Hello,

We run an FPV flying school and hire aircraft to small film crews. We want a 7-inch FPV quadcopter with a camera, flown through goggles, 300 a year. Pupils crash and hirers are not gentle, so one bent arm must be replaceable by itself in our workshop within an hour. Battery packs must change in the field without tools.

It has to carry up to 1.3 kg, slung underneath on our own two 20 mm straps, with take-off mass never above 2.5 kg. Reckon with the payload at 4 g in pull-ups. At 2.5 kg it should hover for 7 minutes. Without payload we want 100 km/h, and control out to 2 km in the open. The pilot must be able to set the camera anywhere from level to 50 degrees up with a hand key.

We fly in dry weather up to 35 °C, from grass and gravel. Landings are rough: when it leans over to one side on flat ground, the propellers must not be what touches. It is stored with propellers and antenna on, in bays 470 mm wide, 410 mm deep and 190 mm high.

It must take our spares: 19 mm micro cameras with an M2 screw each side, and 5.8 GHz antennas with SMA threads. Our chargers have XT60 plugs, which bear 60 A continuously.

We can pay about 700 dollars each, complete with one pack but no goggles or radio.

I understand that you have lathes, mills, sheet cutting, presses, welding, printers and an electronics line, and call on outside moulders, casters, rubber firms and platers. Carbon fibre is out, since neither you nor they cut it or lay it up.

Regards,
Fleet manager

The designer's answer:

**What 2.5 kg asks of four propellers**

At 2.5 kg the aircraft weighs 24.5 N, so each rotor hovers at 6.1 N. A 4 g pull-up takes 98 N, and I size arms and motor mounts for 25 N a rotor. The payload at 4 g pulls with 51 N, and I take 52.

Four 177.8 mm discs cover 0.099 m². Ideal hover power is 24.5^1.5 / √(2 × 1.2 × 0.099), or 249 W. At an assumed 56 % from battery to air that is about 444 W: 20 A at 22.2 V. Seven minutes take 2.3 Ah, and using four fifths of a pack needs 2.9 Ah. A 2,600 mAh pack gives only 6.2 minutes. One of 3,500 gives 8.4 but weighs about 70 g more than one of 3,000, which gives 7.2. I choose six cells of 3,000 mAh. The pack is 134 × 58 × 35 mm and weighs about 430 g.

**Fitting the rotors into the bay**

The body sits between the left and right rotors, so the frame is wider than it is long. Motors stand 186 mm apart fore and aft, 226 across the front and 242 across the rear. Front and rear blade tips on one side pass 8 mm apart. The swept outline is 420 × 364 mm. A square layout with 242 mm both ways would be 420 mm long and miss the 410 mm bay.

The bought antenna tops out at 163 mm. A stem 30 mm longer would reach 193 mm and not fit.

**The pack underneath**

A pack on the roof would put its weight on the canopy. Underneath, it hangs from the frame by two hook-and-loop straps, comes off without tools, and serves as the landing skid, so there are no legs. The price is that the pack takes the landings, or the payload does when one is slung below it. A stone can pierce a cell and start a fire, so a 2 mm plate of phenolic laminate is glued under the pack, still to be proved by drops on gravel. Every spare pack needs its own. The plate's last 13 mm stand free beneath the pack's rounded heel, where a hard landing on the tail can crack them, so the drops must try that too.

A tray hangs 10 mm under the bottom plate on four spacers. That gap passes the payload straps and the aerial lead and keeps screw heads off the cells. The pack's main strap crosses above the bottom plate, in two notches. The second runs through the gap, round the tray and the pack's front end. On a plain edge it could slip forward off the pack, so it lies between two ears on each side of the tray. The payload straps cross the tray in two waists and run down beside the pack.

**Arms that bend one at a time**

A one-piece frame is stiff and has few screws, but one crash scraps all of it. I use four flat arms between two 2 mm plates, each held by two M3 screws and two 2.5 mm dowels. With the screws alone, 0.2 mm of hole clearance over 18.5 mm lets a rear motor swing 1.3 mm either way. The dowels halve that.

The rear arm is the worse one. Its lever from motor to outer screw is 113 mm, so 25 N gives 2,830 N mm. The section there is (12 − 3.2) × 6² / 6 = 53 mm³, hence 54 MPa. The tip moves 0.8 mm, and with about 0.1 kg on it the arm rings near 90 Hz. A 4 mm arm would move 2.6 mm and ring near 50 Hz.

The arms are 7075-T6, which yields at about 230 N on the tip; 6061-T6 would yield near 130 N. The plates have short spans and are 6061-T6. All six are routed from sheet and anodised, with no tooling. Camera cheeks and nose brace carry little; they and the tray are routed from phenolic laminate, about half as dense as aluminium.

**Drives without gears**

Each propeller sits directly on a brushless outrunner of 1,300 rpm/V with a 28 × 10 mm stator. That constant gives 0.00735 N m an ampere: 0.24 N m at 33 A and 0.33 at the 45 A limit. I estimate 22 N of thrust at the limit, so hover takes 0.33 × 6.1 / 22 = 0.09 N m.

Unloaded speed is 28,860 rpm. At 100 km/h a 4-inch pitch needs 16,400 rpm before slip. A 3-inch pitch needs 21,900, which leaves too little margin once the motor is loaded.

The shaft runs in two 686 bearings, 10.5 mm between centres. Base and bell are turned and milled from 7075, the shaft is grade 2 titanium, and stator and magnet ring are bought. One M3 end screw frees the rotor for cleaning out grit.

**Sixty amperes through one plug**

Four motors at their limit draw 180 A, and the XT60 bears 60 A. The flight controller therefore holds the sum to 60 A continuously, 120 A for 5 s and 180 A for 2 s. Full thrust is a 2-second affair.

The speed controller is one 45 mm board with the flight controller above it, both on silicone grommets. It loses about 10 W at 60 A. Two aluminium bars lead that into the clamp plate and arms at an estimated 3 K/W, a rise of 30 K. This is a second reason for metal plates.

**Camera, canopy and aerials**

The camera pivots between two cheeks on M2 screws with nylon washers, and friction between cheeks and camera holds the tilt. It moves from 15° down, just short of the bottom plate, to 60° up, just short of the canopy. The cheeks stand dry in slots and are trapped by the brace and two nose screws, so a broken one lifts out once canopy and brace are off.

The canopy is a 1.5 mm shell. Printed in nylon powder I estimate it at 63 dollars; moulded in PA6-GF30, with its share of a plain two-part tool, at 28. The price aim decides for moulding. Side windows, gills and rear-arm notches would need slides in the tool, so a router cuts them afterwards.

The shell is no screen to radio, as metal would be. The receiver's dipole stands upright behind the tail, over 20 mm from any metal.

**Keeping blades off the ground**

Each motor has a moulded TPU guard with a foot that slopes outward. When the aircraft leans sideways, a foot touches at about 18°, with the blade tips still some 30 mm up. Nylon covers, also moulded, hold the three motor leads on each arm. Tail mount, lead grip and battery bracket have awkward shapes in small numbers and are printed in PA12.

**Leads**

Three 18 AWG leads run to each motor, and two 12 AWG leads from the board to the XT60, tied into a saddle between the tail standoffs. The camera cable has a bow that gives slack for the whole tilt. The antenna lead has a loop, so the tail mount can lie aside while the canopy goes on.

**Order of assembly, and changing an arm**

Dowels go into the bottom plate, then arms, clamp plate, spacers, bracket and tray. Motors and guards follow, then leads and covers, boards, camera cage, canopy, tail mount and antenna. Pack and propellers come last.

To change an arm, the tail mount, canopy, four root screws and four arm screws come out; the tray drops off with its spacers, and the clamp plate lifts with the boards on it. Motor, guard and wire cover move to the new arm, with the leads still soldered. All four arms are loose at that moment, because they share the clamp. The other three must stay on their dowels, which a trial change has to show.

**Check against the brief**

- Bay: met with the bought antenna, 420 × 364 × 163 mm in 470 × 410 × 190. Your own antennas may stand 26 mm higher at most.
- 1.3 kg payload within 2.5 kg: missed. It needs an empty mass of 1,200 g at most, and my budget was 1,190. With aluminium arms and plates the parts add up to about 1,260 g and the leads to some 30, so only 1.21 kg may be flown. 90 g, plus what longer feet, a fuse and a larger pack add, must come off the whole structure, arms included.
- Payload at 4 g: the tray sees about 16 MPa from the payload alone and the arms 54 MPa. The tray's stress with the pack straps' pull added has to be worked out, and the whole load path is to be tested. By my thrust estimate the rotors themselves reach only 4 × 22 / 24.5 = 3.6 g at 2.5 kg. Please tell me if you must fly the full 4 g, since that takes more thrust.
- Hover for 7 minutes: 3 × 0.8 × 60 / 20 = 7.2 calculated for the rotors alone. Camera, video unit, receiver and boards take about 8 W more, which leaves 7.2 × 444 / 452 = 7.1. In the thinner air at 35 °C the rotors need 444 × √(1.2 / 1.15) = 454 W, and 7.2 × 444 / 462 = 6.9 is just short: missed there. The 3,500 mAh pack must go in and its 70 g must come off the structure too, with a hover test in that heat.
- 100 km/h and 2 km: to be tested.
- Camera from level to 50° up: met, 15° down to 60° up, with a 1.5 mm hand key.
- Sideways lean: clear by geometry when the aircraft stands on its pack; the soft feet are to be tested. Standing on a payload as wide as the pack and more than about 50 mm deep, it touches with the blades first: missed there. The feet must reach further down and out, worked out for your deepest payload, though longer ones bend more. Pitched nearly 40° over its nose, the blades touch before the feet, so the front ones must also reach further forward.
- Pack without tools: met, two hook-and-loop straps and a plug.
- Arm within an hour: to be tested.
- 35 °C: board temperature to be measured. The canopy is vented and not rainproof.
- Camera, antenna, plug and strap sizes: met, with 19 mm and M2 between the cheeks, an SMA socket, an XT60 and 22 mm waists for 20 mm straps. The plug's bursts of 120 and 180 A are to be tested.
- No carbon fibre: met, none is used.
- 300 a year: not shown. Routing and printing without tools, and simple moulds, serve it, but machine and assembly hours have to be worked out.
- 700 dollars: not costed. The moulded canopy, routed flat parts and bought electronics serve it, but all parts and labour must be priced before release.

Other weak spots: a hard crash bends an arm. Only straps and pad stop the pack from sliding forward, and a lost pack drops the aircraft. Each strap presses it into the pad with about 100 N. At an assumed friction of 0.5 one strap holds 50 N, eleven times the weight of pack and plate, and the second doubles that. A harder blow on the nose can still slide it, so crash tests must settle whether it needs a stop in front. The receiver's aerial ends 13 mm above the ground behind the tail, so it is knocked when the aircraft tips back. Its stalk must hold it higher, still clear of metal. The main lead has no fuse, because a blown one would drop the aircraft. A short could start a fire, so it needs a fuse that bears the 180 A bursts and blows only in a short, both to be tested on the bench. A bolt-down fuse of that size is some 40 mm long, and the free lead between saddle and plug is under 30, so its place has to be worked out too.

The model that follows has neither the longer feet, the fuse, the larger pack nor the higher aerial yet, and is still too heavy. We can't release it before all four are in, the weight is down and the plate under the pack has passed its drops.

design.py (build123d, millimetres) builds the pieces and their assembly, and ends with product, the parts list, where each made piece names the folder of its shop programs. Its other words: bodies: what moves as one, the first standing still; joins: how the copies of a body hold; joints: a tree, each at 0 in the pose drawn; holds_by: the pair that keeps a setting, or hand, or load; stops: copies that meet at the end of a range; cables: drawn only; order: each copy with the way it comes from, and how far; show: about six seconds of the product at work; in_place: wound, tied or threaded where it sits; yearly: how many are made in a year; spec: the ratings, loads, sizes and flows of such a product; drives: what moves each axis; tools: tool points with their payload; balances: it walks, flies, swims or balances. Part 1 of 3:

FILE: design.py
"""A 7-inch FPV camera quadcopter. The nose points to -X, the aircraft's left is -Y, and it rests on its battery straps."""

import math

from build123d import *


# Rotor layout
MOTOR_X, FRONT_Y, REAR_Y = 93, 113, 121
ARM_ANGLE = 60  # from the centre line
M2_CLEAR, M3_CLEAR, MOULDED_HOLE, M3_SUNK_D = 2.2, 3.2, 3.4, 6.72  # the last is the ISO 10642 head
CUTTER_CORNER = 2  # inside corners of routed sheet
PRINT_PLAY = 0.3

# Levels, from the floor up
STRAP_T, SKID_T, BATTERY_H, PAD_T, TRAY_T, SPACER_H, PLATE_T, ARM_T, CLAMP_T = 2, 2, 35, 3, 3, 10, 2, 6, 2
PAD_SQUEEZE = 1  # each strap draws the pack into its sponge pad with about 100 N
Z_PACK = STRAP_T + SKID_T
Z_PAD = Z_PACK + BATTERY_H
Z_TRAY = Z_PAD + PAD_T - PAD_SQUEEZE
Z_SPACER = Z_TRAY + TRAY_T
Z_PLATE = Z_SPACER + SPACER_H
Z_ARM = Z_PLATE + PLATE_T
Z_MOTOR = Z_ARM + ARM_T
Z_DECK = Z_MOTOR + CLAMP_T

# Arms; stations are measured inward from the motor's axis
ARM_W, ARM_PAD_D, ARM_FLARE_W, ARM_FLARE_END = 12, 31, 17, 42
ARM_BUTT_GAP = 0.15  # the mitred roots of a pair meet on the centre line
ROOT_INNER_Y, ROOT_OUTER_Y = 7, 23  # two screws an arm
DOWEL_D, DOWEL_PRESS, DOWEL_SLIP, DOWEL_FREE, ROOT_DOWELS_Y = 2.5, 0.02, 0.04, 0.1, (11.5, 18.5)  # two pins an arm: tight in the bottom plate, slip in the arm, free in the clamp plate
ARM_SLOT_W, ARM_SLOT_START, ARM_SLOT_END = 5, 19, 66  # lightens the arm under its wire cover, where it bends least
MOTOR_PCD, SHAFT_RELIEF_D = 19, 8  # four M3 on the 19 mm motor circle

# Plates: half outlines and windows, as corners
PLATE_HALF = [(-87, 13), (-79, 21.5), (-50, 21.5), (-46, 30), (-37, 30), (-28, 20), (-19, 20), (-12, 30.5), (42, 30.5), (47, 18), (62, 16.5), (91, 16.5)]
PLATE_WINDOWS = [(-62, 26, 11), (2, 12, 10), (64, 10, 8)]  # x, length, width
CLAMP_HALF = [(-40, 11), (-47, 23), (-45, 28), (-30, 28), (-10, 20), (15, 20), (22, 28), (41, 29), (43, 22), (38, 8)]
CLAMP_WINDOW = (12, 10)
PRESS_NUT_HOLE = 4.2  # M3 press nuts
TRAY_W, PAYLOAD_STRAPS_X, WAIST_L, WAIST_DEPTH = 56, (-19, 19), 22, 3  # two waists take the 20 straps of a payload, which run inside the skirts and under the pack
TRAY_EAR_Y, TRAY_EAR_DEPTH = 32, 5  # the front strap lies between two ears each side
TRAY_HALF = [(-71, TRAY_EAR_Y, 2), (-42, TRAY_EAR_Y, 2), (-38, TRAY_W / 2, 2), (56, TRAY_W / 2), (62, 22)]
TRAY_WINDOWS = [(-22, 28, 22), (22, 28, 22), (48, 14, 26)]  # a key reaches the arm screws and the video unit's through them
PAD_L, PAD_W, PAD_X = 122, 38, -3
STANDOFF_D, STANDOFF_H = 5, 25
NOSE_POST, MID_POST, TAIL_POST = (-74, 16.5), (25, 22.5), (85, 12)
SPACER_AF, SPACER_D = 5.5, 6.4  # across flats and corners
Z_POST = Z_ARM + STANDOFF_H
Z_MID_POST = Z_DECK + STANDOFF_H

# Camera and its cage
CAMERA_W, CAMERA_FRONT, CAMERA_BACK = 19, 8, 9  # the 19 mm micro camera standard, M2 each side
CAMERA_X, CAMERA_Z, CAMERA_TILT = -62, 71.5, 10
CAMERA_RANGE = (-25, 50)  # from this tilt, until the lens meets the bottom plate or the canopy
LENS_D, LENS_REACH, LENS_GLASS_D = 15.5, 25.5, 10
CHEEK_T, BRACE_T, TAB_PLAY, SLOT_RELIEF_D, TILT_WASHER_T = 2, 2, 0.1, 2.2, 0.3
CHEEK_FRONT, CHEEK_BACK = -85, -44
CHEEK_FEET, CHEEK_FOOT_L, CHEEK_TOP_TAB, CHEEK_TOP_TAB_L = (-76, -54), 7, -48.5, 3
BRACE_HALF = [(-52, 10), (-72, 10), (-79, 13), (-79, 21.5), (-70, 21.5), (-64, 16.5), (-41, 16.5)]
CHEEK_Y = (CAMERA_W + CHEEK_T) / 2
Z_BRACE_TOP = Z_POST + BRACE_T

# Motor, from its mounting face up
BASE_D, BASE_T, BASE_NOTCH_W, BASE_NOTCH_R, BASE_NOTCH_CORNER = 30, 4, 8, 9, 2.5
TUBE_D, TUBE_STEP_D, TUBE_H, LAND_D = 15, 15.8, 17.5, 11
BEARING_BORE, BEARING_D, BEARING_W, BEARING_RACE_D = 6, 13, 5, 8.2  # 686
BEARING_SEAT = BEARING_D - 0.01  # N7
LOWER_BEARING_Z, UPPER_BEARING_Z = 2, TUBE_H - BEARING_W
STATOR_D, STATOR_H, STATOR_Z, TEETH, TOOTH_W, YOKE_D, SHOE_T, COIL_END = 28, 10, 7, 12, 3, 18.4, 0.8, 2.2
AIR_GAP, MAGNET_T, POLES, RING_D, RING_Z = 0.15, 1.3, 14, 34.3, 5.5
BELL_D, BELL_Z, BELL_BORE, BELL_STEP_D, CEILING_Z, BELL_RIM_Z, BELL_RIM_R = 36, 4.5, 34.33, 33, 19.8, 21, 1.5
SEAM_Z, SEAM_W, SEAM_DEPTH = 18.2, 0.5, 0.3  # the line under the bell's cap
PUTTY_T, PUTTY_ARC = 0.8, 20  # a dab of 0.01 g; the balancing machine gives its amount and angle
SEAT_D, SEAT_Z, SEAT_STEP, SEAT_GROOVES, SEAT_GROOVE_DEPTH = 13, 24, 0.5, 16, 0.3
WINDOWS, WINDOW_D, WINDOW_R = 6, 9, 11.5
SHAFT_D, SHAFT_PRESS, SHAFT_END_Z, COLLAR_D, STATOR_BOND = 6, 0.03, 1.2, 8, 0.03  # both seats of the shaft are ground
STUD_D, STUD_TOP, STUD_THREAD_Z, SHAFT_HOLLOW_D, SHAFT_HOLLOW_L, SHAFT_TAP_L = 5, 39, 29, 2.5, 20, 7  # M5 propeller stud, right through the nut's nylon ring
END_WASHER_D, END_WASHER_T, O_RING_CORD = 9, 0.8, 1
LEAD_IN, STUD_CHAMFER, SHAFT_SHOULDER_Z = 0.3, 0.6, SEAT_Z - 0.3

# Propeller: 7 x 4 inch, three blades
PROP_D, BLADES, HUB_D, HUB_H, HUB_BORE, HUB_ROUND = 177.8, 3, 14, 7, 5.05, 0.5
HUB_POCKET_D, HUB_POCKET_R, HUB_POCKET_H = 2, 4.8, 5.4  # one between each two blades
BLADE_CAMBER, BLADE_CENTROID, TRAILING_EDGE, TIP_ROUND = 0.035, 0.42, 0.3, (3.5, 4.5)  # the first two are shares of the chord
BLADE_CONE = 1.8  # the sections' centroids rise on one line, so that the blade's own pull takes the thrust's bending off its root
BLADE_ROWS = [(3.5, 12, 20, 5.4), (8, 11.5, 23, 4.7), (13.5, 13.5, 26, 3.4), (21, 17.5, 27, 2.5), (31, 20.5, 26, 2), (43, 19.5, 21, 1.6),
              (55, 17, 16.5, 1.3), (67, 14, 13.5, 1.05), (79, 10.5, 11.5, 0.8), (90, 7, 10, 0.6)]  # radius, chord, angle, thickness
NUT_FLANGE_D, NUT_AF, NUT_H = 11.8, 8, 7.1  # DIN 6926 M5

# Motor guard and wire cover, from the arm's top face
GUARD_D, GUARD_FLOOR, GUARD_RIM, GUARD_PLAY, GUARD_WALL, GUARD_END = 35, 2, 3.7, 0.25, 1.5, 41
GUARD_UNDER, GUARD_ROUND, POD_DEPTH, POD_W = -ARM_T - GUARD_FLOOR, 1, 5, 14
GUARD_SLEEVE_D, GUARD_SLEEVE_PRESS = 4.5, 0.08  # the motor screws clamp the arm through metal sleeves, captive in the soft guard
FOOT_LEAN, FOOT_TIP_Z, FOOT_ROOT_W, FOOT_TIP_W, FOOT_T, FOOT_WINDOW, FOOT_WINDOW_Z = 20, -26.5, 22, 7, 2.6, (5, 8), -15
WIRE_D, WIRE_PITCH, LEAD_STEP, LEAD_LANE = 2.2, 2.8, 2.3, 26.1  # 18 AWG
COVER_START, COVER_END, COVER_WALL, COVER_H, BOOT_W, BOOT_H, COVER_DRAFT = 18.6, 91, 0.9, 3.3, 16, 5.5, 3
COVER_END_LEAN = 4  # the mould shuts off on both open ends
COVER_W = 2 * WIRE_PITCH + WIRE_D + 2 * COVER_WALL + 0.4
TIE_AT, TIE_W, TIE_T, TIE_HEAD, TAPE_W, TAPE_T = 44.5, 2.5, 1, (4.7, 5, 3.6), 13, 0.5

# Canopy: x, crown z, ridge y and z, chine y and z, then the flank's y at its knee and hem
CANOPY_ROWS = [(-100, 66, 11.5, 64, 13.2, 57, 13.6, 14.8), (-92, 77.5, 11.5, 75, 13.6, 66, 14.1, 15.3), (-84, 85, 11.5, 82, 14, 73, 14.6, 15.9),
               (-76, 91.5, 11.5, 87.5, 14.8, 78, 16, 17.4), (-61, 100, 12, 95.5, 18, 85, 20.5, 22.5), (-45, 106.5, 13.5, 103, 23.5, 93.5, 28, 30),
               (-26, 110.5, 15.5, 108, 23.5, 89, 33, 35), (2, 113, 18, 111, 24.5, 86, 35, 36.4), (22, 111.5, 17.5, 109.5, 27, 89, 35, 36.4),
               (38, 106.5, 15, 104.5, 25, 91, 30, 35.4), (53, 101, 12.5, 99.5, 20, 93.5, 20.6, 28), (68, 98.5, 12.5, 97, 18, 92, 18.5, 21), (87, 96, 13, 94, 17, 89, 17.4, 18.8)]
CANOPY_WALL, RIDGE_BEVEL, FLANK_LEVELS, SECTION_STEP = 1.5, 1.5, (0.8, 0.55, -0.05), 7
CANOPY_DRAFT = 1  # the skirts flare down to the hem
SHUT_OFF = 3  # the lean of the skirts' front edges, where the mould's halves meet
SKIRT_X, SKIRT_TOP, HEM_Z = -27, 75, 6
HEM_X = SKIRT_X + (SKIRT_TOP - HEM_Z) * math.tan(math.radians(SHUT_OFF))
CREASE_BLEND, CANOPY_FILLET = 1, 0.8  # inside, each shoulder blends this far into its flank; the corners of the tail step are rounded
STRAKE_ROWS = [(43, 20.9, 94.6, 0.6), (52, 18.4, 94.6, 1.5), (64, 16.6, 93.5, 1.7), (77, 15.3, 92.2, 1.4)]  # the rib on each rear shoulder: x, y, z, height
CANOPY_EDGE = [(-115, 70, 0), (-89, 63.5, 2), (-80.5, 75, 4), (-80, 83, 0), (-56, 83, 20), (-38, 92, 9), (SKIRT_X, SKIRT_TOP, 25), (HEM_X, HEM_Z, 3),
               (39, HEM_Z, 6), (42, 34, 40), (33, 55, 10), (35.5, 79.3, 3.2), (62, 63.5, 20), (86, 62, 2), (86.8, 81, 0), (105, 81, 0)]  # x, z, corner radius
CANOPY_REACH = 55  # cuts run this far, to clear the shell
NOTCH_W, NOTCH_X, NOTCH_THROAT_X, NOTCH_MOUTH_W = 17.6, -66.5, -84, 21
EAR_D, EAR_T, BOSS_D, BOSS_FLOOR, HEAD_ROOM_D = 9, 2, 9, 2, 6.4
VENT_X, VENT_L, VENT_W, VENT_LIP_Z, VENT_LIP_H = 47, 10, 13, 103.5, 5
GILLS, GILL_W = [((-19, 92), (-4, 102)), ((-2, 96.5), (6, 103)), ((46, 77), (67, 77.5))], 1.5
STRAP_WINDOW, SIGHT_SLOT = (6, 56, 27, 29, 5), (7.5, 21, 43, 12, 5)  # x, z, length, height, corner radius
TAIL_DECK_X, TAIL_DECK_T, TAIL_DECK_END, COAX_NOTCH_W = 79, 3, 89, 11
Z_TAIL_DECK = Z_POST + TAIL_DECK_T

# Tail mount and antenna: SMA, 1/4-36 thread
MOUNT_L, MOUNT_W, MOUNT_TOP_W, MOUNT_H, MOUNT_SEAT = 11, 34, 28, 12, 7
ANTENNA_X, ANTENNA_Z, ANTENNA_LEAN = 90.5, 93, 9
SMA_D, SMA_HOLE, SMA_AF, SMA_SHELF, SMA_NUT_T, SMA_L = 6.35, 6.7, 8, 2.5, 1.6, 10
SMA_WASHER_D, SMA_WASHER_T, NUT_DRIVER_ROOM = 10, 0.5, 13  # a nut driver of 12 outside goes down over the nut
SLEEVE_D, SLEEVE_Z, SLEEVE_TOP, STEM_D = 8.4, 3.5, 14, 5
CAP_Z, CAP_H, CAP_D, CAP_TOP_D, CAP_WALL = 52, 17, 34.5, 29, 1

# Battery, strap and red bracket
BATTERY_L, BATTERY_W, BATTERY_X, BATTERY_HEEL = 134, 58, -1, 14
WRAP_RIM, WRAP_T = 2.5, 0.5
BATTERY_END = BATTERY_X + BATTERY_L / 2
STRAP_W, STRAP_X = 20, 3.5
STRAP_NOTCH_Y, STRAP_PLAY = 27.5, 0.4  # it bends over the bottom plate in a notch each side
STRAP_WAY = [(STRAP_NOTCH_Y, Z_ARM, 0), (35.6, 46, 12), (36.6, STRAP_T, 4)]  # inner face: y, z, corner radius; it crosses in the smooth tunnel between the two plates
BUCKLE_Z = 29
FRONT_STRAP_X, FRONT_STRAP_WAY = -56, [(29.2, Z_SPACER, 1), (29.4, STRAP_T, 1)]  # round the tray and the pack's front end, ahead of the spacers
JAW_X, JAW_L, JAW_DROP, BEAM_X, BEAM_L, BRACKET_W, BRACKET_T, SPINE_W, BRACKET_WALL = 47, 10, 23, 72, 8, 62, 7, 26, 4
JAW_PLAY, JAW_LEAD_IN, JAW_RAMP = 1.2, 3, 5  # a side; the jaws take a pack up to 60 wide, and lead it in from ahead and from below
HORN_L, STOP_L, STOP_W, STOP_Z, BRACKET_END = 7, 9, 11, 26, 90
XT60_W, XT60_T, XT60_L, XT60_COVER_L, XT60_PITCH = 16, 8, 16, 8, 7.2  # XT60
XT60_RIBS_X = (-7.5, -5.5, -3.5)
XT60_POLES = {"red": XT60_PITCH / 2, "black": -XT60_PITCH / 2}  # y in either plug: plus on the flat side, minus on the chamfered one
PLUG_AT, PLUG_RISE = (123.5, -5, 81.5), 12
BATTERY_PLUG_AT, BATTERY_LOOP_X = (64, 39, 31), 90  # parked beside the pack, on 80 of lead: 50 reach the aircraft's plug
BALANCE_AT, BALANCE_L = (63, -33.5, 38), 20  # JST-XH, seven ways
MAIN_WIRE_D = 4.5  # 12 AWG silicone wire
GRIP_Z, GRIP_H, GRIP_SLEEVE_D, GRIP_BITE = 65, 5.5, 7.3, 0.3  # the leads' axes lie level with the saddle's top
Z_LEADS = GRIP_Z + GRIP_H

# Electronics
STACK_X, STACK_PITCH, STACK_HOLE, BOARD_T = 2, 30.5, 4, 1.6  # the 30.5 mm stack standard
ESC_SIZE, FC_SIZE = 45, 38
M3_NUT_H, GROMMET_D, GROMMET_FOOT, GROMMET_H = 2.4, 6, 2.5, 7.5  # the lock nuts squeeze each grommet from 8.1
HEAT_BAR_L, HEAT_BAR_W, HEAT_BAR_T, HEAT_PAD_L, HEAT_PAD_W = 38, 7, 3, 24, 5
Z_GROMMET = Z_DECK + HEAT_BAR_T
Z_ESC = Z_GROMMET + GROMMET_FOOT
Z_FC = Z_ESC + GROMMET_H
PHASE_PITCH, PHASE_Y, PHASE_HOLE, SUPPLY_HOLE, SWITCH_Y = 4, 20.6, 1.4, 3, 16.6
SUPPLY_PAD, CAPACITOR_PAD = (19.4, 7.5), (20.3, 2.5)
USB_PORT = (STACK_X, Z_FC + BOARD_T + 1.7, 14, 8, 3.5)  # in the right flank, for a USB-C plug
CAPACITOR_D, CAPACITOR_L, CAPACITOR_LEAD, CAPACITOR_HOLE, CAPACITOR_OFF = 10, 20, 0.6, 0.9, 3.5
CAPACITOR_RISE, CAPACITOR_TIE_X = 1.2, 42
VIDEO_X, VIDEO_SIZE, VIDEO_H, VIDEO_PITCH = 63, 29, 12, 20  # the 20 mm M2 standard
RECEIVER_X, RECEIVER_Z, RECEIVER_SIZE, RECEIVER_T, FOAM_T = -66, 62.5, 10, 3, 1  # taped to the left cheek
SIGNAL_D, COAX_D, ESC_MOUTH, FC_MOUTH = 1, 1.13, ESC_SIZE / 2 - 0.7, FC_SIZE / 2 - 0.7  # JST-SH sockets
BIND_PLUG_AT, BIND_PLUG_SIZE = (-63, -17.6, 62), (4.2, 3.2, 7)  # white, on the receiver's blue lead
COAX_HOLE, BUSH_HOLE, BUSH_BORE, BUSH_D, BUSH_LIP = (RECEIVER_X, -14.7), 4, 2.5, 6, 1  # a rubber bush passes the aerial's plug and guards its lead
AERIAL_AT, AERIAL_D, AERIAL_H, AERIAL_STEM_L = (114, 24, 42), 3, 58, 20  # a half-wave dipole, upright behind the tail and over 20 from all metal
STALK_W, STALK_H, STALK_END, AERIAL_TIE_X = 7, 5, 109, 103

ON_FLOOR = (Align.CENTER, Align.CENTER, Align.MIN)
SLANT = math.tan(math.radians(ARM_ANGLE))


def both_sides(*points):
    return [(x, side * y) for x, y in points for side in (-1, 1)]


def on_arm(motor_y, y):
    """How far from the middle of the aircraft an arm's axis lies at y."""
    return MOTOR_X - (motor_y - y) / SLANT


INNER_SCREWS = both_sides((-on_arm(FRONT_Y, ROOT_INNER_Y), ROOT_INNER_Y), (on_arm(REAR_Y, ROOT_INNER_Y), ROOT_INNER_Y))
OUTER_SCREWS = both_sides((-on_arm(FRONT_Y, ROOT_OUTER_Y), ROOT_OUTER_Y), (on_arm(REAR_Y, ROOT_OUTER_Y), ROOT_OUTER_Y))
DOWELS = both_sides(*[(way * on_arm(motor_y, y), y) for way, motor_y in ((-1, FRONT_Y), (1, REAR_Y)) for y in ROOT_DOWELS_Y])
STACK_SCREWS = both_sides(*[(STACK_X + way * STACK_PITCH / 2, STACK_PITCH / 2) for way in (-1, 1)])
VIDEO_SCREWS = both_sides(*[(VIDEO_X + way * VIDEO_PITCH / 2, VIDEO_PITCH / 2) for way in (-1, 1)])


def outline(corners, radius=0):
    """A face through the corners, rounded by their third number or else by radius."""
    with BuildSketch(mode=Mode.PRIVATE) as sketch:
        with BuildLine():
            Polyline(*[c[:2] for c in corners], close=True)
        make_face()
        for x, y, *own in corners:
            if r := own[0] if own else radius:
                fillet(sketch.vertices().sort_by_distance((x, y, 0))[0], r)
    return sketch.sketch


def symmetric(half):
    return [*half, *[(x, -y, *r) for x, y, *r in reversed(half)]]


def turned(profile):
    """The half section (r, z) of a round piece, standing in the XZ plane."""
    return Plane.XZ * outline(profile).face()


def windows(rows):
    with BuildSketch(mode=Mode.PRIVATE) as sketch:
        for x, length, width in rows:
            with Locations((x, 0)):
                RectangleRounded(length, width, 3)
    return sketch.sketch


# Frame

def arm_end(grow=0):
    """The motor pad and its flare, in plan."""
    with BuildSketch(mode=Mode.PRIVATE) as sketch:
        Circle(ARM_PAD_D / 2 + grow)
        add(outline(symmetric([(-ARM_FLARE_END, ARM_W / 2 + grow), (-ARM_PAD_D / 2, ARM_FLARE_W / 2 + grow), (0, ARM_FLARE_W / 2 + grow)])))
    return sketch.sketch


def arm(motor_y):
    station = lambda y: -(motor_y - y) / math.sin(math.radians(ARM_ANGLE))
    root, mitre = station(ARM_BUTT_GAP), ARM_W / 2 / SLANT
    with BuildPart() as part:
        with BuildSketch() as plan:
            add(arm_end())
            add(outline([(-ARM_FLARE_END, ARM_W / 2, 0), (root - mitre, ARM_W / 2, 1), (root + mitre, -ARM_W / 2, 1), (-ARM_FLARE_END, -ARM_W / 2, 0)]))
            fillet([v for v in plan.vertices() if -ARM_PAD_D / 2 < v.X < 0 and abs(abs(v.Y) - ARM_FLARE_W / 2) < 0.01], CUTTER_CORNER)
            with Locations((-(ARM_SLOT_START + ARM_SLOT_END) / 2, 0)):
                SlotOverall(ARM_SLOT_END - ARM_SLOT_START, ARM_SLOT_W, mode=Mode.SUBTRACT)
        extrude(amount=ARM_T / 2, both=True)
        Hole(SHAFT_RELIEF_D / 2)
        with PolarLocations(MOTOR_PCD / 2, 4, 45):
            Hole(M3_CLEAR / 2)
        with Locations(*[(station(y), 0) for y in (ROOT_INNER_Y, ROOT_OUTER_Y)]):
            Hole(M3_CLEAR / 2)
        with Locations(*[(station(y), 0) for y in ROOT_DOWELS_Y]):
            Hole((DOWEL_D + DOWEL_SLIP) / 2)
    return part.part


def make_front_arm():
    return arm(FRONT_Y)


def make_rear_arm():
    return arm(REAR_Y)


def make_bottom_plate():
    with BuildPart() as part:
        with BuildSketch():
            add(outline(symmetric(PLATE_HALF), 4))
            add(windows(PLATE_WINDOWS), mode=Mode.SUBTRACT)
            with Locations(*both_sides(*[(x, CHEEK_Y) for x in CHEEK_FEET])):
                Rectangle(CHEEK_FOOT_L + TAB_PLAY - SLOT_RELIEF_D, CHEEK_T + TAB_PLAY, mode=Mode.SUBTRACT)
                with GridLocations(CHEEK_FOOT_L + TAB_PLAY - SLOT_RELIEF_D, 0, 2, 1):  # dog-bones: each tab butts on flat ends
                    SlotCenterToCenter(CHEEK_T + TAB_PLAY, SLOT_RELIEF_D, rotation=90, mode=Mode.SUBTRACT)
            with Locations(*both_sides((STRAP_X, STRAP_NOTCH_Y + STRAP_T))):
                Rectangle(STRAP_W + STRAP_PLAY - SLOT_RELIEF_D, 2 * STRAP_T, mode=Mode.SUBTRACT)
                with GridLocations(STRAP_W + STRAP_PLAY - SLOT_RELIEF_D, 0, 2, 1):
                    SlotCenterToCenter(2 * STRAP_T, SLOT_RELIEF_D, rotation=90, mode=Mode.SUBTRACT)
        extrude(amount=PLATE_T)
        with Locations(*INNER_SCREWS, *OUTER_SCREWS, *both_sides(NOSE_POST, TAIL_POST)):
            Hole(M3_CLEAR / 2)
        with Locations(*STACK_SCREWS):
            Hole(M3_CLEAR / 2)  # a key reaches the stack screws through pad, tray and plate
        with Locations(*VIDEO_SCREWS):
            Hole(M2_CLEAR / 2)
        with Locations(*DOWELS):
            Hole((DOWEL_D - DOWEL_PRESS) / 2)
        with Locations(COAX_HOLE):
            Hole(BUSH_HOLE / 2)
    return part.part


def make_clamp_plate():
    with BuildPart() as part:
        with BuildSketch():
            add(outline(symmetric(CLAMP_HALF), 4))
            add(windows([(STACK_X, *CLAMP_WINDOW)]), mode=Mode.SUBTRACT)
        extrude(amount=CLAMP_T)
        with Locations(*INNER_SCREWS):
            Hole(PRESS_NUT_HOLE / 2)
        with Locations(*OUTER_SCREWS, *STACK_SCREWS, *both_sides(MID_POST)):
            Hole(M3_CLEAR / 2)
        with Locations(*DOWELS):
            Hole((DOWEL_D + DOWEL_FREE) / 2)
    return part.part


def make_battery_tray():
    """Drawn with the battery's side up."""
    with BuildPart() as part:
        with BuildSketch():
            add(outline(symmetric(TRAY_HALF), 4))
            add(windows(TRAY_WINDOWS), mode=Mode.SUBTRACT)
            with Locations(*both_sides(*[(x, TRAY_W / 2) for x in PAYLOAD_STRAPS_X])):
                RectangleRounded(WAIST_L, 2 * WAIST_DEPTH, CUTTER_CORNER, mode=Mode.SUBTRACT)
            with Locations(*both_sides((FRONT_STRAP_X, TRAY_EAR_Y))):
                RectangleRounded(STRAP_W + STRAP_PLAY, 2 * TRAY_EAR_DEPTH, CUTTER_CORNER, mode=Mode.SUBTRACT)
        extrude(amount=TRAY_T)
        with Locations(*STACK_SCREWS):
            Hole(M3_CLEAR / 2)
        with Locations(*[(x, y, TRAY_T) for x, y in OUTER_SCREWS]):
            CounterSinkHole(M3_CLEAR / 2, M3_SUNK_D / 2, counter_sink_angle=90)  # no head stands proud toward the pack
    return part.part


def make_battery_pad():
    with BuildPart() as part:
        with BuildSketch():
            with Locations((PAD_X, 0)):
                RectangleRounded(PAD_L, PAD_W, 5)
            add(windows(TRAY_WINDOWS), mode=Mode.SUBTRACT)
        extrude(amount=PAD_T)
        with Locations(*STACK_SCREWS):
            Hole(M3_CLEAR / 2)
    return part.part


def make_camera_cheek():
    """Drawn flat: X as on the aircraft, Y up from the bottom plate."""
    tabs = [(x, 0, CHEEK_FOOT_L, -(PLATE_T - 0.2)) for x in CHEEK_FEET] + [(CHEEK_TOP_TAB, STANDOFF_H, CHEEK_TOP_TAB_L, BRACE_T - 0.2)]
    relief = 0.8  # the cutter's run-out beside each tab
    with BuildPart() as part:
        with BuildSketch():
            add(outline([(CHEEK_FRONT + 2, 0, 0.5), (CHEEK_BACK, 0, 1), (CHEEK_BACK, STANDOFF_H, 0.5), (NOSE_POST[0] - 2, STANDOFF_H, 4), (CHEEK_FRONT - 1, 13, 9)]))
            for x, y, length, high in tabs:
                with Locations((x, y + high / 2)):
                    Rectangle(length, abs(high))
                with Locations(*[(x + way * (length / 2 + relief), y) for way in (-1, 1)]):
                    Circle(relief, mode=Mode.SUBTRACT)
            with Locations((CHEEK_BACK - 7, STANDOFF_H / 2)):
                SlotOverall(15, 7, rotation=90, mode=Mode.SUBTRACT)  # cable and air window
        extrude(amount=CHEEK_T / 2, both=True)
        with Locations((CAMERA_X, CAMERA_Z - Z_ARM)):
            Hole(M2_CLEAR / 2)
    return part.part


def make_nose_brace():
    with BuildPart() as part:
        with BuildSketch():
            add(outline(symmetric([(x, y, 1.5 if y < 14 else 3) for x, y in BRACE_HALF])))
            with Locations(*both_sides((CHEEK_TOP_TAB, CHEEK_Y))):
                SlotCenterToCenter(CHEEK_TOP_TAB_L, CHEEK_T + TAB_PLAY, mode=Mode.SUBTRACT)
        extrude(amount=BRACE_T)
        with Locations(*both_sides(NOSE_POST)):
            Hole(M3_CLEAR / 2)
    return part.part


# Motor

def make_motor_base():
    bore, land, tube, c = BEARING_SEAT / 2, LAND_D / 2, (TUBE_D - STATOR_BOND) / 2, LEAD_IN
    lower = LOWER_BEARING_Z + BEARING_W
    with BuildPart() as part:
        revolve(turned([(bore + c, 0), (BASE_D / 2 - c, 0), (BASE_D / 2, c), (BASE_D / 2, BASE_T - c), (BASE_D / 2 - c, BASE_T), (TUBE_STEP_D / 2, BASE_T),
                        (TUBE_STEP_D / 2, STATOR_Z), (tube, STATOR_Z), (tube, TUBE_H - c), (tube - c, TUBE_H), (bore + c, TUBE_H),
                        (bore, TUBE_H - c), (bore, UPPER_BEARING_Z), (land, UPPER_BEARING_Z), (land, lower), (bore, lower), (bore, c)]), Axis.Z)
        with BuildSketch():
            with PolarLocations(BASE_NOTCH_R + BASE_D / 2, 4):
                RectangleRounded(BASE_D, BASE_NOTCH_W, BASE_NOTCH_CORNER)  # air ways; the leads leave by one
        extrude(amount=BASE_T, mode=Mode.SUBTRACT)
        with PolarLocations(MOTOR_PCD / 2, 4, 45):
            Cylinder(3 / 2, BASE_T, align=ON_FLOOR, mode=Mode.SUBTRACT)
    return part.part


def make_motor_bell():
    bore, ring, c = SHAFT_D / 2, BELL_BORE / 2, LEAD_IN
    with BuildPart() as part:
        revolve(turned([(bore, SEAT_Z), (SEAT_D / 2, SEAT_Z), (SEAT_D / 2 + SEAT_STEP, SEAT_Z - SEAT_STEP), (BELL_D / 2, BELL_RIM_Z, BELL_RIM_R),
                        (BELL_D / 2, SEAM_Z + SEAM_W), (BELL_D / 2 - SEAM_DEPTH, SEAM_Z + SEAM_W), (BELL_D / 2 - SEAM_DEPTH, SEAM_Z), (BELL_D / 2, SEAM_Z),
                        (BELL_D / 2, BELL_Z), (ring + c, BELL_Z), (ring, BELL_Z + c), (ring, TUBE_H), (BELL_STEP_D / 2, TUBE_H),
                        (BELL_STEP_D / 2, CEILING_Z), (bore + c, CEILING_Z), (bore, CEILING_Z + c)]), Axis.Z)
        with PolarLocations(WINDOW_R, WINDOWS):
            Hole(WINDOW_D / 2)
        with BuildSketch(Plane.YZ.offset(bore - 1)) as vee:
            add(outline([(0, SEAT_Z - SEAT_GROOVE_DEPTH), (2 * SEAT_GROOVE_DEPTH, SEAT_Z + SEAT_GROOVE_DEPTH), (-2 * SEAT_GROOVE_DEPTH, SEAT_Z + SEAT_GROOVE_DEPTH)]))
        groove = extrude(vee.sketch, amount=SEAT_D / 2, mode=Mode.PRIVATE)
        with PolarLocations(0, SEAT_GROOVES):
            add(groove, mode=Mode.SUBTRACT)  # the knurled seat grips the propeller's hub
    return part.part


def make_motor_shaft():
    run, press, stud, c = SHAFT_D / 2, (SHAFT_D + SHAFT_PRESS) / 2, STUD_D / 2, LEAD_IN
    hollow, deep, shoulder = SHAFT_HOLLOW_D / 2, SHAFT_END_Z + SHAFT_HOLLOW_L, SHAFT_SHOULDER_Z
    with BuildPart() as part:
        revolve(turned([(3 / 2, SHAFT_END_Z), (run - c, SHAFT_END_Z), (run, SHAFT_END_Z + c), (run, TUBE_H), (COLLAR_D / 2, TUBE_H), (COLLAR_D / 2, CEILING_Z),
                        (press, CEILING_Z), (press, shoulder - c), (press - c, shoulder), (stud, shoulder), (stud, STUD_TOP - STUD_CHAMFER), (stud - STUD_CHAMFER, STUD_TOP), (0, STUD_TOP),
                        (0, deep + hollow / math.tan(math.radians(70))), (hollow, deep), (hollow, SHAFT_END_Z + SHAFT_TAP_L), (3 / 2, SHAFT_END_Z + SHAFT_TAP_L)]), Axis.Z)
    return part.part


def make_stator_core():
    with BuildPart() as part:
        with BuildSketch():
            Circle(STATOR_D / 2)
            Circle(STATOR_D / 2 - SHOE_T, mode=Mode.SUBTRACT)
            with PolarLocations(STATOR_D / 2, TEETH, 180 / TEETH):
                Rectangle(4 * SHOE_T, 1.4, mode=Mode.SUBTRACT)
            with PolarLocations((STATOR_D - SHOE_T) / 4, TEETH):
                Rectangle((STATOR_D - SHOE_T) / 2, TOOTH_W)
            Circle(YOKE_D / 2)
            Circle(TUBE_D / 2, mode=Mode.SUBTRACT)
        extrude(amount=STATOR_H)
    return part.part


def make_stator_winding():
    inner, outer = YOKE_D / 2 + 0.2, STATOR_D / 2 - SHOE_T - 0.45
    with BuildPart(mode=Mode.PRIVATE) as coil:
        with BuildSketch(Plane.YZ.offset(inner)):
            with Locations((0, STATOR_H / 2)):
                RectangleRounded(4.7, STATOR_H + 2 * COIL_END, 2)
                Rectangle(TOOTH_W, STATOR_H, mode=Mode.SUBTRACT)
        extrude(amount=outer - inner)
    with BuildPart() as part:
        with BuildSketch(Plane.XY.offset(-COIL_END + 0.3)):
            Circle(inner + 1.5)
            Circle(inner + 0.5, mode=Mode.SUBTRACT)
        extrude(amount=1)  # the wires that cross from coil to coil
        with PolarLocations(0, TEETH):
            add(coil.part)
    return part.part


def make_magnet_ring():
    face = STATOR_D / 2 + AIR_GAP
    with BuildPart() as part:
        with BuildSketch(Plane.XY.offset(STATOR_Z)):
            Circle(RING_D / 2)
            Circle(face, mode=Mode.SUBTRACT)
            with PolarLocations(face, POLES):
                Rectangle(3 * MAGNET_T, 1, mode=Mode.SUBTRACT)
        extrude(amount=STATOR_H)
        with BuildSketch(Plane.XY.offset(RING_Z)):
            Circle(RING_D / 2)
            Circle(face + MAGNET_T, mode=Mode.SUBTRACT)
        extrude(amount=TUBE_H - RING_Z)
    return part.part


def make_balancing_putty():
    """Lies in a corner inside the bell, where its own pull presses it home; its top is z = 0."""
    r = BELL_STEP_D / 2
    with BuildPart() as part:
        revolve(turned([(r - PUTTY_T, 0), (r, 0), (r, -PUTTY_T), (r - PUTTY_T / 2, -PUTTY_T), (r - PUTTY_T, -PUTTY_T / 2)]), Axis.Z, PUTTY_ARC)
    return part.part


def sleeve(outside, bore, height):
    with BuildPart() as part:
        Cylinder(outside / 2, height, align=ON_FLOOR)
        Hole(bore / 2)
    return part.part


def make_bearing_inner():
    return sleeve(BEARING_RACE_D, BEARING_BORE, BEARING_W)


def make_bearing_outer():
    with BuildPart() as part:
        Cylinder(BEARING_D / 2, BEARING_W, align=ON_FLOOR)
        chamfer(part.edges().filter_by(GeomType.CIRCLE), 0.2)
        Hole(BEARING_RACE_D / 2 + 0.02)
    return part.part


def make_o_ring():
    with BuildPart() as part:
        Torus((SHAFT_D + O_RING_CORD) / 2, O_RING_CORD / 2)
    return part.part


def make_end_washer():
    return sleeve(END_WASHER_D, M3_CLEAR, END_WASHER_T)


# Propeller

def blade_point(row, hand, share, face):
    """A point of a blade's back (face 1) or belly (-1); share runs from 0 at the leading edge to 1 at the trailing one. hand: 1 turns anticlockwise."""
    radius, chord, angle, thickness = row
    half = 5 * thickness * (0.2969 * math.sqrt(share) - 0.126 * share - 0.3516 * share ** 2 + 0.2843 * share ** 3 - 0.1036 * share ** 4) + share * TRAILING_EDGE / 2  # NACA four-digit
    ahead, lift = (BLADE_CENTROID - share) * chord, chord * BLADE_CAMBER * (4 * share * (1 - share) - 0.8) + face * half
    cos, sin = math.cos(math.radians(angle)), math.sin(math.radians(angle))
    return Vector(radius, hand * (ahead * cos - lift * sin), HUB_H / 2 + radius * math.tan(math.radians(BLADE_CONE)) + ahead * sin + lift * cos)


def blade_section(row, hand):
    """A round nose and a thin trailing edge."""
    steps = range(-7, 8)
    points = [blade_point(row, hand, (k / steps[-1]) ** 2, math.copysign(1, k)) for k in steps]
    return Wire([Edge.make_spline(points, parameters=list(range(len(steps)))), Edge.make_line(points[-1], points[0])])


def propeller(hand):
    with BuildPart(mode=Mode.PRIVATE) as blade:
        add(Solid.make_loft([blade_section(row, hand) for row in BLADE_ROWS]))
        with BuildSketch():
            with Locations((PROP_D / 2 - TIP_ROUND[0], 0)):
                Rectangle(HUB_D, HUB_D, align=(Align.MIN, Align.CENTER))
                Ellipse(*TIP_ROUND, mode=Mode.SUBTRACT)
        extrude(amount=2 * HUB_H, mode=Mode.SUBTRACT)
    with BuildPart() as part:
        Cylinder(HUB_D / 2, HUB_H, align=ON_FLOOR)
        fillet(part.edges().filter_by(GeomType.CIRCLE), HUB_ROUND)
        with PolarLocations(0, BLADES):
            add(blade.part)
        Hole(HUB_BORE / 2)
        with PolarLocations(HUB_POCKET_R, BLADES, 180 / BLADES):
            Cylinder(HUB_POCKET_D / 2, HUB_POCKET_H, align=ON_FLOOR, mode=Mode.SUBTRACT)
    return part.part


def make_propeller_cw():
    return propeller(-1)


def make_propeller_ccw():
    return propeller(1)


def make_propeller_nut():
    with BuildPart() as part:
        with BuildSketch():
            RegularPolygon(NUT_AF / 2, 6, major_radius=False)
        extrude(amount=NUT_H - 2)
        revolve(turned([(0, 0), (NUT_FLANGE_D / 2, 0), (NUT_FLANGE_D / 2, 1), (NUT_AF / 2 - 0.1, 2), (NUT_AF / 2 - 0.1, NUT_H, 0.8), (0, NUT_H)]), Axis.Z)
        Hole(STUD_D / 2)
    return part.part


# Guards and covers on the arms: the motor's axis is Z, the arm runs along -X and its top is z = 0

def foot_face(z):
    """How far from the motor's axis the foot's outer face lies at z."""
    return GUARD_D / 2 + (GUARD_UNDER + GUARD_ROUND - z) * math.tan(math.radians(FOOT_LEAN))


def make_motor_guard():
    under, knee, side = GUARD_UNDER, GUARD_UNDER + GUARD_ROUND, GUARD_PLAY + GUARD_WALL
    with BuildPart(mode=Mode.PRIVATE) as foot:
        with BuildSketch(Plane.XZ):
            add(outline([(GUARD_D / 4, -ARM_T), (GUARD_D / 2, -ARM_T), (GUARD_D / 2, knee), (foot_face(FOOT_TIP_Z), FOOT_TIP_Z),
                         (foot_face(FOOT_TIP_Z) - FOOT_T, FOOT_TIP_Z), (foot_face(under) - FOOT_T, under), (GUARD_D / 4, under)]))
        extrude(amount=FOOT_ROOT_W / 2, both=True)
        with BuildSketch(Plane.YZ):
            add(outline([(-FOOT_ROOT_W / 2, 0, 0), (-FOOT_ROOT_W / 2, under, 0), (-FOOT_TIP_W / 2, FOOT_TIP_Z, 2.5), (FOOT_TIP_W / 2, FOOT_TIP_Z, 2.5), (FOOT_ROOT_W / 2, under, 0), (FOOT_ROOT_W / 2, 0, 0)]))
            with Locations((0, FOOT_WINDOW_Z)):
                Rectangle(*FOOT_WINDOW, mode=Mode.SUBTRACT)
        extrude(amount=GUARD_D, mode=Mode.INTERSECT)
    with BuildPart() as part:
        with BuildSketch(Plane.XY.offset(under)):
            Circle(GUARD_D / 2)
        extrude(amount=GUARD_RIM - under)
        fillet(part.edges().sort_by(Axis.Z)[0], GUARD_ROUND)
        with BuildSketch(Plane.XY.offset(under)):
            add(outline(symmetric([(-GUARD_END, ARM_W / 2 + side, 0.5), (-10, ARM_FLARE_W / 2 + side + 0.5, 0)])))
        extrude(amount=-under)
        with BuildSketch(Plane.XZ):
            add(outline([(-GUARD_END + 0.5, knee, 0), (-GUARD_END + 4, under - POD_DEPTH, 3), (-22, under - POD_DEPTH + 1, 6), (-13, knee, 0)]))
        extrude(amount=POD_W / 2, both=True)  # landing pod
        add(foot.part)
        extrude(Pos(0, 0, -ARM_T) * arm_end(GUARD_PLAY), amount=2 * ARM_T, dir=(0, 0, 1), mode=Mode.SUBTRACT)
        with Locations((-GUARD_D / 2, 0, 0)):
            Box(GUARD_D / 2, ARM_FLARE_W + 2 * side, ARM_T, align=ON_FLOOR, mode=Mode.SUBTRACT)
        with Locations((-GUARD_END + 13, 0, under - 2)):
            Box(14, POD_W - 2 * GUARD_WALL, ARM_T, align=ON_FLOOR, mode=Mode.SUBTRACT)  # the pod is hollow
        with BuildSketch(Plane.XY.offset(under)):
            Circle(SHAFT_RELIEF_D / 2)
            with PolarLocations(MOTOR_PCD / 2, 4, 45):
                Circle((GUARD_SLEEVE_D - GUARD_SLEEVE_PRESS) / 2)
        extrude(amount=ARM_T, mode=Mode.SUBTRACT)
    return part.part


def make_guard_sleeve():
    return sleeve(GUARD_SLEEVE_D, M3_CLEAR, GUARD_FLOOR)


def cover_body(inset):
    """The wire cover's outside, or with inset the room under it: a flared boot and a run with one rib a wire."""
    lean = math.tan(math.radians(COVER_DRAFT))
    hood = lambda w, h: outline([(-w / 2, 0, 0), (w / 2, 0, 0), (w / 2 - h * lean, h, 1.9 - inset), (-w / 2 + h * lean, h, 1.9 - inset)])
    with BuildPart(mode=Mode.PRIVATE) as body:
        for at, w, h in ((ARM_FLARE_END, COVER_W, COVER_H), (COVER_START, BOOT_W, BOOT_H)):
            with BuildSketch(Plane.YZ.offset(-at)):
                add(hood(w - 2 * inset, h - inset))
        loft(ruled=True)
        with BuildSketch(Plane.YZ.offset(-COVER_END)):
            add(hood(COVER_W - 2 * inset, COVER_H - inset))
            with Locations(*[(way * WIRE_PITCH / 2, COVER_H + 0.35) for way in (-1, 1)]):
                Circle(0.8 + inset, mode=Mode.SUBTRACT)
        extrude(amount=COVER_END - ARM_FLARE_END)
        with BuildSketch(Plane.XZ):
            with Locations((-(COVER_START + COVER_END) / 2, 0)):
                Trapezoid(COVER_END - COVER_START, 2 * BOOT_H, 90 - COVER_END_LEAN, align=(Align.CENTER, Align.MIN))
        extrude(amount=BOOT_W, both=True, mode=Mode.INTERSECT)
    return body.part


def make_wire_cover():
    with BuildPart() as part:
        add(cover_body(0))
        add(cover_body(COVER_WALL), mode=Mode.SUBTRACT)
    return part.part


def arm_band(width, thickness):
    """A band drawn tight round the arm and its wire cover."""
    inside = [(ARM_W / 2, -ARM_T), (ARM_W / 2, 0), (COVER_W / 2 - 0.1, COVER_H - 1), (COVER_W / 2 - 1.1, COVER_H)]
    with BuildPart() as part:
        with BuildSketch(Plane.YZ):
            tight = add(outline([*inside, *[(-y, z) for y, z in reversed(inside)]]))
            offset(amount=thickness)
            add(tight, mode=Mode.SUBTRACT)
        extrude(amount=width / 2, both=True)
    return part.part


def make_arm_tape():
    return arm_band(TAPE_W, TAPE_T)


def make_cable_tie():
    with BuildPart() as part:
        add(arm_band(TIE_W, TIE_T))
        with Locations((0, 0, -ARM_T - TIE_HEAD[2] / 2)):
            Box(*TIE_HEAD)
    return part.part


# Canopy

def canopy_row(x):
    """The section's sizes at x, on curves through the rows that never overshoot them."""
    rows = CANOPY_ROWS
    rates = [[(v - u) / (b[0] - a[0]) for u, v in zip(a, b)] for a, b in zip(rows, rows[1:])]
    slopes = [rates[0], *([2 * p * q / (p + q) if p * q > 0 else 0 for p, q in zip(a, b)] for a, b in zip(rates, rates[1:])), rates[-1]]
    k = max(0, min(sum(row[0] <= x for row in rows) - 1, len(rows) - 2))
    h = rows[k + 1][0] - rows[k][0]
    t = (x - rows[k][0]) / h
    return [(1 + 2 * t) * (1 - t) ** 2 * a + t * (1 - t) ** 2 * h * p + t * t * (3 - 2 * t) * b + t * t * (t - 1) * h * q
            for a, b, p, q in zip(rows[k], rows[k + 1], slopes[k], slopes[k + 1])]


def canopy_points(x):
    _, crown, ridge_y, ridge_z, chine_y, chine_z, knee, hem = canopy_row(x)
    belly = hem - chine_z * (FLANK_LEVELS[1] - FLANK_LEVELS[2]) * math.tan(math.radians(CANOPY_DRAFT))
    return [Vector(x, 0, crown), Vector(x, ridge_y, ridge_z), Vector(x, chine_y, chine_z), *[Vector(x, y, chine_z * f) for y, f in zip((knee, belly, hem), FLANK_LEVELS)]]


def bezier_rest(poles, share):
    """The poles of a Bezier curve from that share of its run to its end."""
    if len(poles) == 1:
        return poles
    return [*bezier_rest([a + (b - a) * share for a, b in zip(poles, poles[1:])], share), poles[-1]]


def canopy_section(x, wall):
    """Crowned roof, bevelled ridges, flat shoulders and curved flanks; with wall, the room inside."""
    points = canopy_points(x)
    if wall:
        across = [Vector(0, -(b - a).Z, (b - a).Y).normalized() for a, b in zip(points, points[1:])]
        normals = [Vector(0, 0, 1), *[(a + b) / (1 + a.dot(b)) for a, b in zip(across, across[1:])], across[-1]]
        drift = [b - a for a, b in zip(canopy_points(x - 0.5), canopy_points(x + 0.5))]
        points = [p - n * wall * math.hypot(1, d.dot(n.normalized())) for p, n, d in zip(points, normals, drift)]
        points[-1] -= Vector(0, 0, 1)
    crown, ridge, *flank = points
    peak = Vector(x, 0, 2 * crown.Z - ridge.Z)
    a, b = (ridge + (p - ridge).normalized() * (RIDGE_BEVEL + wall / 3) for p in (peak, flank[0]))
    flip = lambda p: Vector(p.X, -p.Y, p.Z)
    half = [(a, b), (b, flank[0]), flank]
    if wall:
        chine, below = flank[0], bezier_rest(flank, CREASE_BLEND / 3 / (flank[1] - flank[0]).length)
        above = chine + (b - chine).normalized() * CREASE_BLEND
        half = [(a, ridge, b), (b, above), (above, chine, below[0]), below]
    curves = [(flip(a), Vector(x, 0, 2 * crown.Z - a.Z), a), *half, (flank[-1], flip(flank[-1])), *[[flip(p) for p in reversed(curve)] for curve in reversed(half)]]
    return Wire([Edge.make_bezier(*curve) if len(curve) > 2 else Edge.make_line(*curve) for curve in curves])


def canopy_loft(wall):
    start, end = CANOPY_ROWS[0][0] - wall / 2, CANOPY_ROWS[-1][0] + wall / 2
    count = round((end - start) / SECTION_STEP)
    return Solid.make_loft([canopy_section(start + (end - start) * k / count, wall) for k in range(count + 1)])


def strake_section(x, y, z, h, side):
    """A hump on the shoulder, whose outer face still has draft."""
    inner, peak, outer = (Vector(x, side * (y + out * h), z + rise * h) for out, rise in ((-2, 0), (0.8, 2.6), (0.9, -1)))
    return Wire([Edge.make_bezier(inner, peak, outer), Edge.make_line(outer, inner)])


def tail_step(x, z, corner):
    """The step down to the tail deck, seen from the side."""
    lean = CANOPY_REACH * math.tan(math.radians(CANOPY_DRAFT))
    return outline([(x, z, corner), (x + CANOPY_REACH, z), (x + CANOPY_REACH, z + CANOPY_REACH), (x - lean, z + CANOPY_REACH)])

def canopy_outside():
    """The solid outer form, with all that is sunk into it from above."""
    with BuildPart(mode=Mode.PRIVATE) as part:
        add(canopy_loft(0))
        for side in (-1, 1):
            add(Solid.make_loft([strake_section(*row, side) for row in STRAKE_ROWS]))
        with BuildSketch(Plane.XY.offset(VENT_LIP_Z - VENT_LIP_H)):
            with Locations((VENT_X + 1.5, 0)):
                RectangleRounded(VENT_L + 3, VENT_W + 3.4, 2.5)
        extrude(amount=VENT_LIP_H, taper=4)  # the vent's raised lip
        with BuildSketch(Plane.XZ):
            add(tail_step(TAIL_DECK_X, Z_TAIL_DECK, CANOPY_FILLET))
        extrude(amount=CANOPY_REACH, both=True, mode=Mode.SUBTRACT)
        with BuildSketch(Plane.XY.offset(Z_BRACE_TOP)):
            with Locations((NOSE_POST[0], 0)):
                SlotCenterToCenter(2 * NOSE_POST[1], EAR_D, rotation=90)
        extrude(amount=EAR_T)  # ears on the nose standoffs
        with BuildSketch(Plane.XY.offset(Z_POST)):
            with Locations(*both_sides(TAIL_POST)):
                Circle(TAIL_DECK_END - TAIL_POST[0])
        extrude(amount=TAIL_DECK_T)
        with BuildSketch(Plane.XY.offset(Z_MOTOR)):
            add(outline(symmetric([(CANOPY_ROWS[0][0] - 5, NOTCH_MOUTH_W / 2, 0), (NOTCH_THROAT_X, NOTCH_W / 2, 0), (NOTCH_X, NOTCH_W / 2, NOTCH_W / 2 - 1)])))
        extrude(amount=CANOPY_REACH, taper=-CANOPY_DRAFT, mode=Mode.SUBTRACT)
        with BuildSketch(Plane.XY.offset(VENT_LIP_Z - VENT_LIP_H - 1)):
            with Locations((VENT_X, 0)):
                RectangleRounded(VENT_L, VENT_W, 1.5)
        extrude(amount=CANOPY_REACH, taper=-CANOPY_DRAFT, mode=Mode.SUBTRACT)
        with BuildSketch(Plane.XY.offset(Z_POST - 1)):
            with Locations((ANTENNA_X, 0)):
                SlotOverall(18, COAX_NOTCH_W)
        extrude(amount=TAIL_DECK_T + 2, mode=Mode.SUBTRACT)
        for post, foot, seat in ((NOSE_POST, Z_BRACE_TOP, Z_BRACE_TOP + EAR_T), (MID_POST, Z_MID_POST, Z_MID_POST + BOSS_FLOOR), (TAIL_POST, Z_POST, Z_TAIL_DECK)):
            with Locations(*[(x, y, foot - 1) for x, y in both_sides(post)]):
                Cylinder(MOULDED_HOLE / 2, seat - foot + 2, align=ON_FLOOR, mode=Mode.SUBTRACT)
            if post != TAIL_POST:
                with BuildSketch(Plane.XY.offset(seat)):
                    with Locations(*both_sides(post)):
                        Circle(HEAD_ROOM_D / 2)
                extrude(amount=CANOPY_REACH, taper=-CANOPY_DRAFT, mode=Mode.SUBTRACT)
    return part.part


def canopy_room():
    with BuildPart(mode=Mode.PRIVATE) as part:
        add(canopy_loft(CANOPY_WALL))
        with BuildSketch(Plane.XZ):
            add(tail_step(TAIL_DECK_X - CANOPY_WALL, Z_POST, CANOPY_FILLET + CANOPY_WALL))
        extrude(amount=CANOPY_REACH, both=True, mode=Mode.SUBTRACT)
        fillet([e for e in part.edges(Select.LAST) if e.geom_type != GeomType.LINE and e.bounding_box().min.X > TAIL_DECK_X - 2 * CANOPY_WALL and e.center().Z > Z_POST - 0.1], CANOPY_FILLET)
        with BuildSketch(Plane.XY.offset(Z_MID_POST)):
            with Locations(*both_sides(MID_POST)):
                Circle(BOSS_D / 2)
        extrude(amount=CANOPY_REACH, taper=-CANOPY_DRAFT, mode=Mode.SUBTRACT)  # bosses on the middle standoffs
    return part.part


def canopy_below(edge):
    """All that lies under the lower edge, seen from the side."""
    return outline([*edge, (edge[-1][0], -10, 0), (edge[0][0], -10, 0)])


def make_canopy():
    with BuildPart() as part:
        add(canopy_outside())
        add(canopy_room(), mode=Mode.SUBTRACT)
        with BuildSketch(Plane.XZ):
            add(canopy_below(CANOPY_EDGE))
            for x, z, *window in (STRAP_WINDOW, SIGHT_SLOT):
                with Locations((x, z)):
                    RectangleRounded(*window)
            for a, b in GILLS:
                with Locations((Vector(a) + Vector(b)) / 2):
                    SlotCenterToCenter(math.dist(a, b), GILL_W, rotation=math.degrees(math.atan2(b[1] - a[1], b[0] - a[0])))
        extrude(amount=CANOPY_REACH, both=True, mode=Mode.SUBTRACT)
        with BuildSketch(Plane.XZ):
            with Locations(USB_PORT[:2]):
                RectangleRounded(*USB_PORT[2:])
        extrude(amount=-CANOPY_REACH, mode=Mode.SUBTRACT)
    return part.part


# Tail

ANTENNA = Pos(ANTENNA_X, 0, ANTENNA_Z) * Rot(0, ANTENNA_LEAN, 0)


def make_tail_mount():
    with BuildPart() as part:
        with BuildSketch(Plane.YZ.offset(TAIL_DECK_X + 0.3)):
            top = Z_TAIL_DECK + MOUNT_H
            add(outline([(-MOUNT_W / 2, Z_TAIL_DECK, 0), (MOUNT_W / 2, Z_TAIL_DECK, 0), (MOUNT_W / 2, top - 6, 4), (MOUNT_TOP_W / 2, top, 4), (-MOUNT_TOP_W / 2, top, 4), (-MOUNT_W / 2, top - 6, 4)]))
        extrude(amount=MOUNT_L)
        fillet([e for e in part.faces().sort_by(Axis.X)[-1].edges() if e.center().Z > Z_TAIL_DECK], 2)
        chamfer(part.faces().sort_by(Axis.X)[0].edges().sort_by(Axis.Z)[0], CANOPY_FILLET)  # clears the round at the foot of the canopy's step
        with Locations(ANTENNA * Pos(0, 0, -6)):
            Cylinder(NUT_DRIVER_ROOM / 2 - 0.2, 6, align=ON_FLOOR)
        with Locations(ANTENNA):
            Cylinder(NUT_DRIVER_ROOM / 2, MOUNT_H, align=ON_FLOOR, mode=Mode.SUBTRACT)
            Cylinder(SMA_HOLE / 2, MOUNT_H, mode=Mode.SUBTRACT)
        with BuildSketch(Plane(ANTENNA).offset(-SMA_SHELF)):
            RegularPolygon(SMA_AF / 2 + 0.2, 6, major_radius=False)
        extrude(amount=-MOUNT_H, mode=Mode.SUBTRACT)  # keeps the socket from turning
        with Locations(*[(x, y, Z_TAIL_DECK + MOUNT_H) for x, y in both_sides(TAIL_POST)]):
            CounterBoreHole(MOULDED_HOLE / 2, HEAD_ROOM_D / 2, MOUNT_H - MOUNT_SEAT)
    return part.part


def make_lead_grip():
    """Two sleeves on the tail standoffs, and an open saddle: the battery leads are laid in from above, and a tie through two slots draws them down."""
    with BuildPart() as part:
        with BuildSketch(Plane.XY.offset(GRIP_Z - Z_ARM)):
            Rectangle(GRIP_SLEEVE_D - 1, 2 * TAIL_POST[1])
            with GridLocations(0, XT60_PITCH + MAIN_WIRE_D + TIE_T, 1, 2):
                Rectangle(TIE_W + 2 * PRINT_PLAY, TIE_T + 2 * PRINT_PLAY, mode=Mode.SUBTRACT)
        extrude(amount=GRIP_H)
        with Locations(*both_sides((0, TAIL_POST[1]))):
            Cylinder(GRIP_SLEEVE_D / 2, STANDOFF_H - PRINT_PLAY, align=ON_FLOOR)
            Hole((STANDOFF_D + PRINT_PLAY) / 2)
        with Locations(*[Pos(0, y, Z_LEADS - Z_ARM) * Rot(0, 90, 0) for y in XT60_POLES.values()]):
            Hole(MAIN_WIRE_D / 2)
    return part.part


def tie_round(half):
    """A cable tie drawn tight round a bundle that runs along X; half is one side of the bundle, from the foot up. The head hangs below."""
    with BuildPart() as part:
        with BuildSketch(Plane.YZ):
            tight = add(outline([*half, *[(-y, z, corner) for y, z, corner in reversed(half)]]))
            offset(amount=TIE_T)
            add(tight, mode=Mode.SUBTRACT)
        extrude(amount=TIE_W / 2, both=True)
        with Locations((0, 0, half[0][1] - TIE_HEAD[2] / 2)):
            Box(*TIE_HEAD)
    return part.part


def make_lead_tie():
    side = (XT60_PITCH + MAIN_WIRE_D) / 2
    return tie_round([(side, -GRIP_H, 0.2), (side, MAIN_WIRE_D / 2 - GRIP_BITE, MAIN_WIRE_D / 2)])


def make_antenna_socket():
    with BuildPart() as part:
        with BuildSketch(Plane.XY.offset(-SMA_SHELF)):
            RegularPolygon(SMA_AF / 2, 6, major_radius=False)
        extrude(amount=-2)
        revolve(turned([(0, -SMA_SHELF - 7), (1.5, -SMA_SHELF - 7), (1.5, -SMA_SHELF - 1), (SMA_D / 2, -SMA_SHELF - 1), (SMA_D / 2, SMA_L - SMA_SHELF), (0, SMA_L - SMA_SHELF)]), Axis.Z)
    return part.part


def hexagon_nut(across, bore, height):
    with BuildPart() as part:
        with BuildSketch():
            RegularPolygon(across / 2, 6, major_radius=False)
            Circle(bore / 2, mode=Mode.SUBTRACT)
        extrude(amount=height)
    return part.part


def make_antenna_nut():
    return hexagon_nut(SMA_AF, SMA_D, SMA_NUT_T)


def make_antenna_washer():
    return sleeve(SMA_WASHER_D, SMA_HOLE, SMA_WASHER_T)


def make_antenna():
    """SMA plug, stem and the floor of the cap."""
    floor, w = SMA_L - SMA_SHELF, CAP_WALL
    with BuildPart() as part:
        revolve(turned([(0, floor), (SMA_D / 2, floor), (SMA_D / 2, SLEEVE_Z - 1), (SLEEVE_D / 2, SLEEVE_Z - 1), (SLEEVE_D / 2, SLEEVE_TOP - 2), (STEM_D / 2, SLEEVE_TOP + 1),
                        (STEM_D / 2, CAP_Z), (CAP_D / 2 - 1.3 * w, CAP_Z), (CAP_D / 2 - 1.3 * w, CAP_Z + w), (0, CAP_Z + w)]), Axis.Z)
    return part.part


def make_antenna_cap():
    top, w, inside = CAP_Z + CAP_H, CAP_WALL, CAP_D / 2 - 1.3 * CAP_WALL
    with BuildPart() as part:
        revolve(turned([(inside, CAP_Z), (CAP_D / 2, CAP_Z, 0.8), (CAP_TOP_D / 2, top, 2), (0, top), (0, top - w), (CAP_TOP_D / 2 - w, top - w, 1), (inside, CAP_Z + w)]), Axis.Z)
    return part.part


def make_antenna_radiator():
    # three stacked discs on the end of the coaxial line
    with BuildPart() as part:
        with Locations((0, 0, CAP_Z + CAP_WALL)):
            Cylinder(1.8, 13, align=ON_FLOOR)
        for rise, diameter in ((2, 12), (8, 22), (12, 22)):
            with Locations((0, 0, CAP_Z + CAP_WALL + rise)):
                Cylinder(diameter / 2, 1, align=ON_FLOOR)
    return part.part
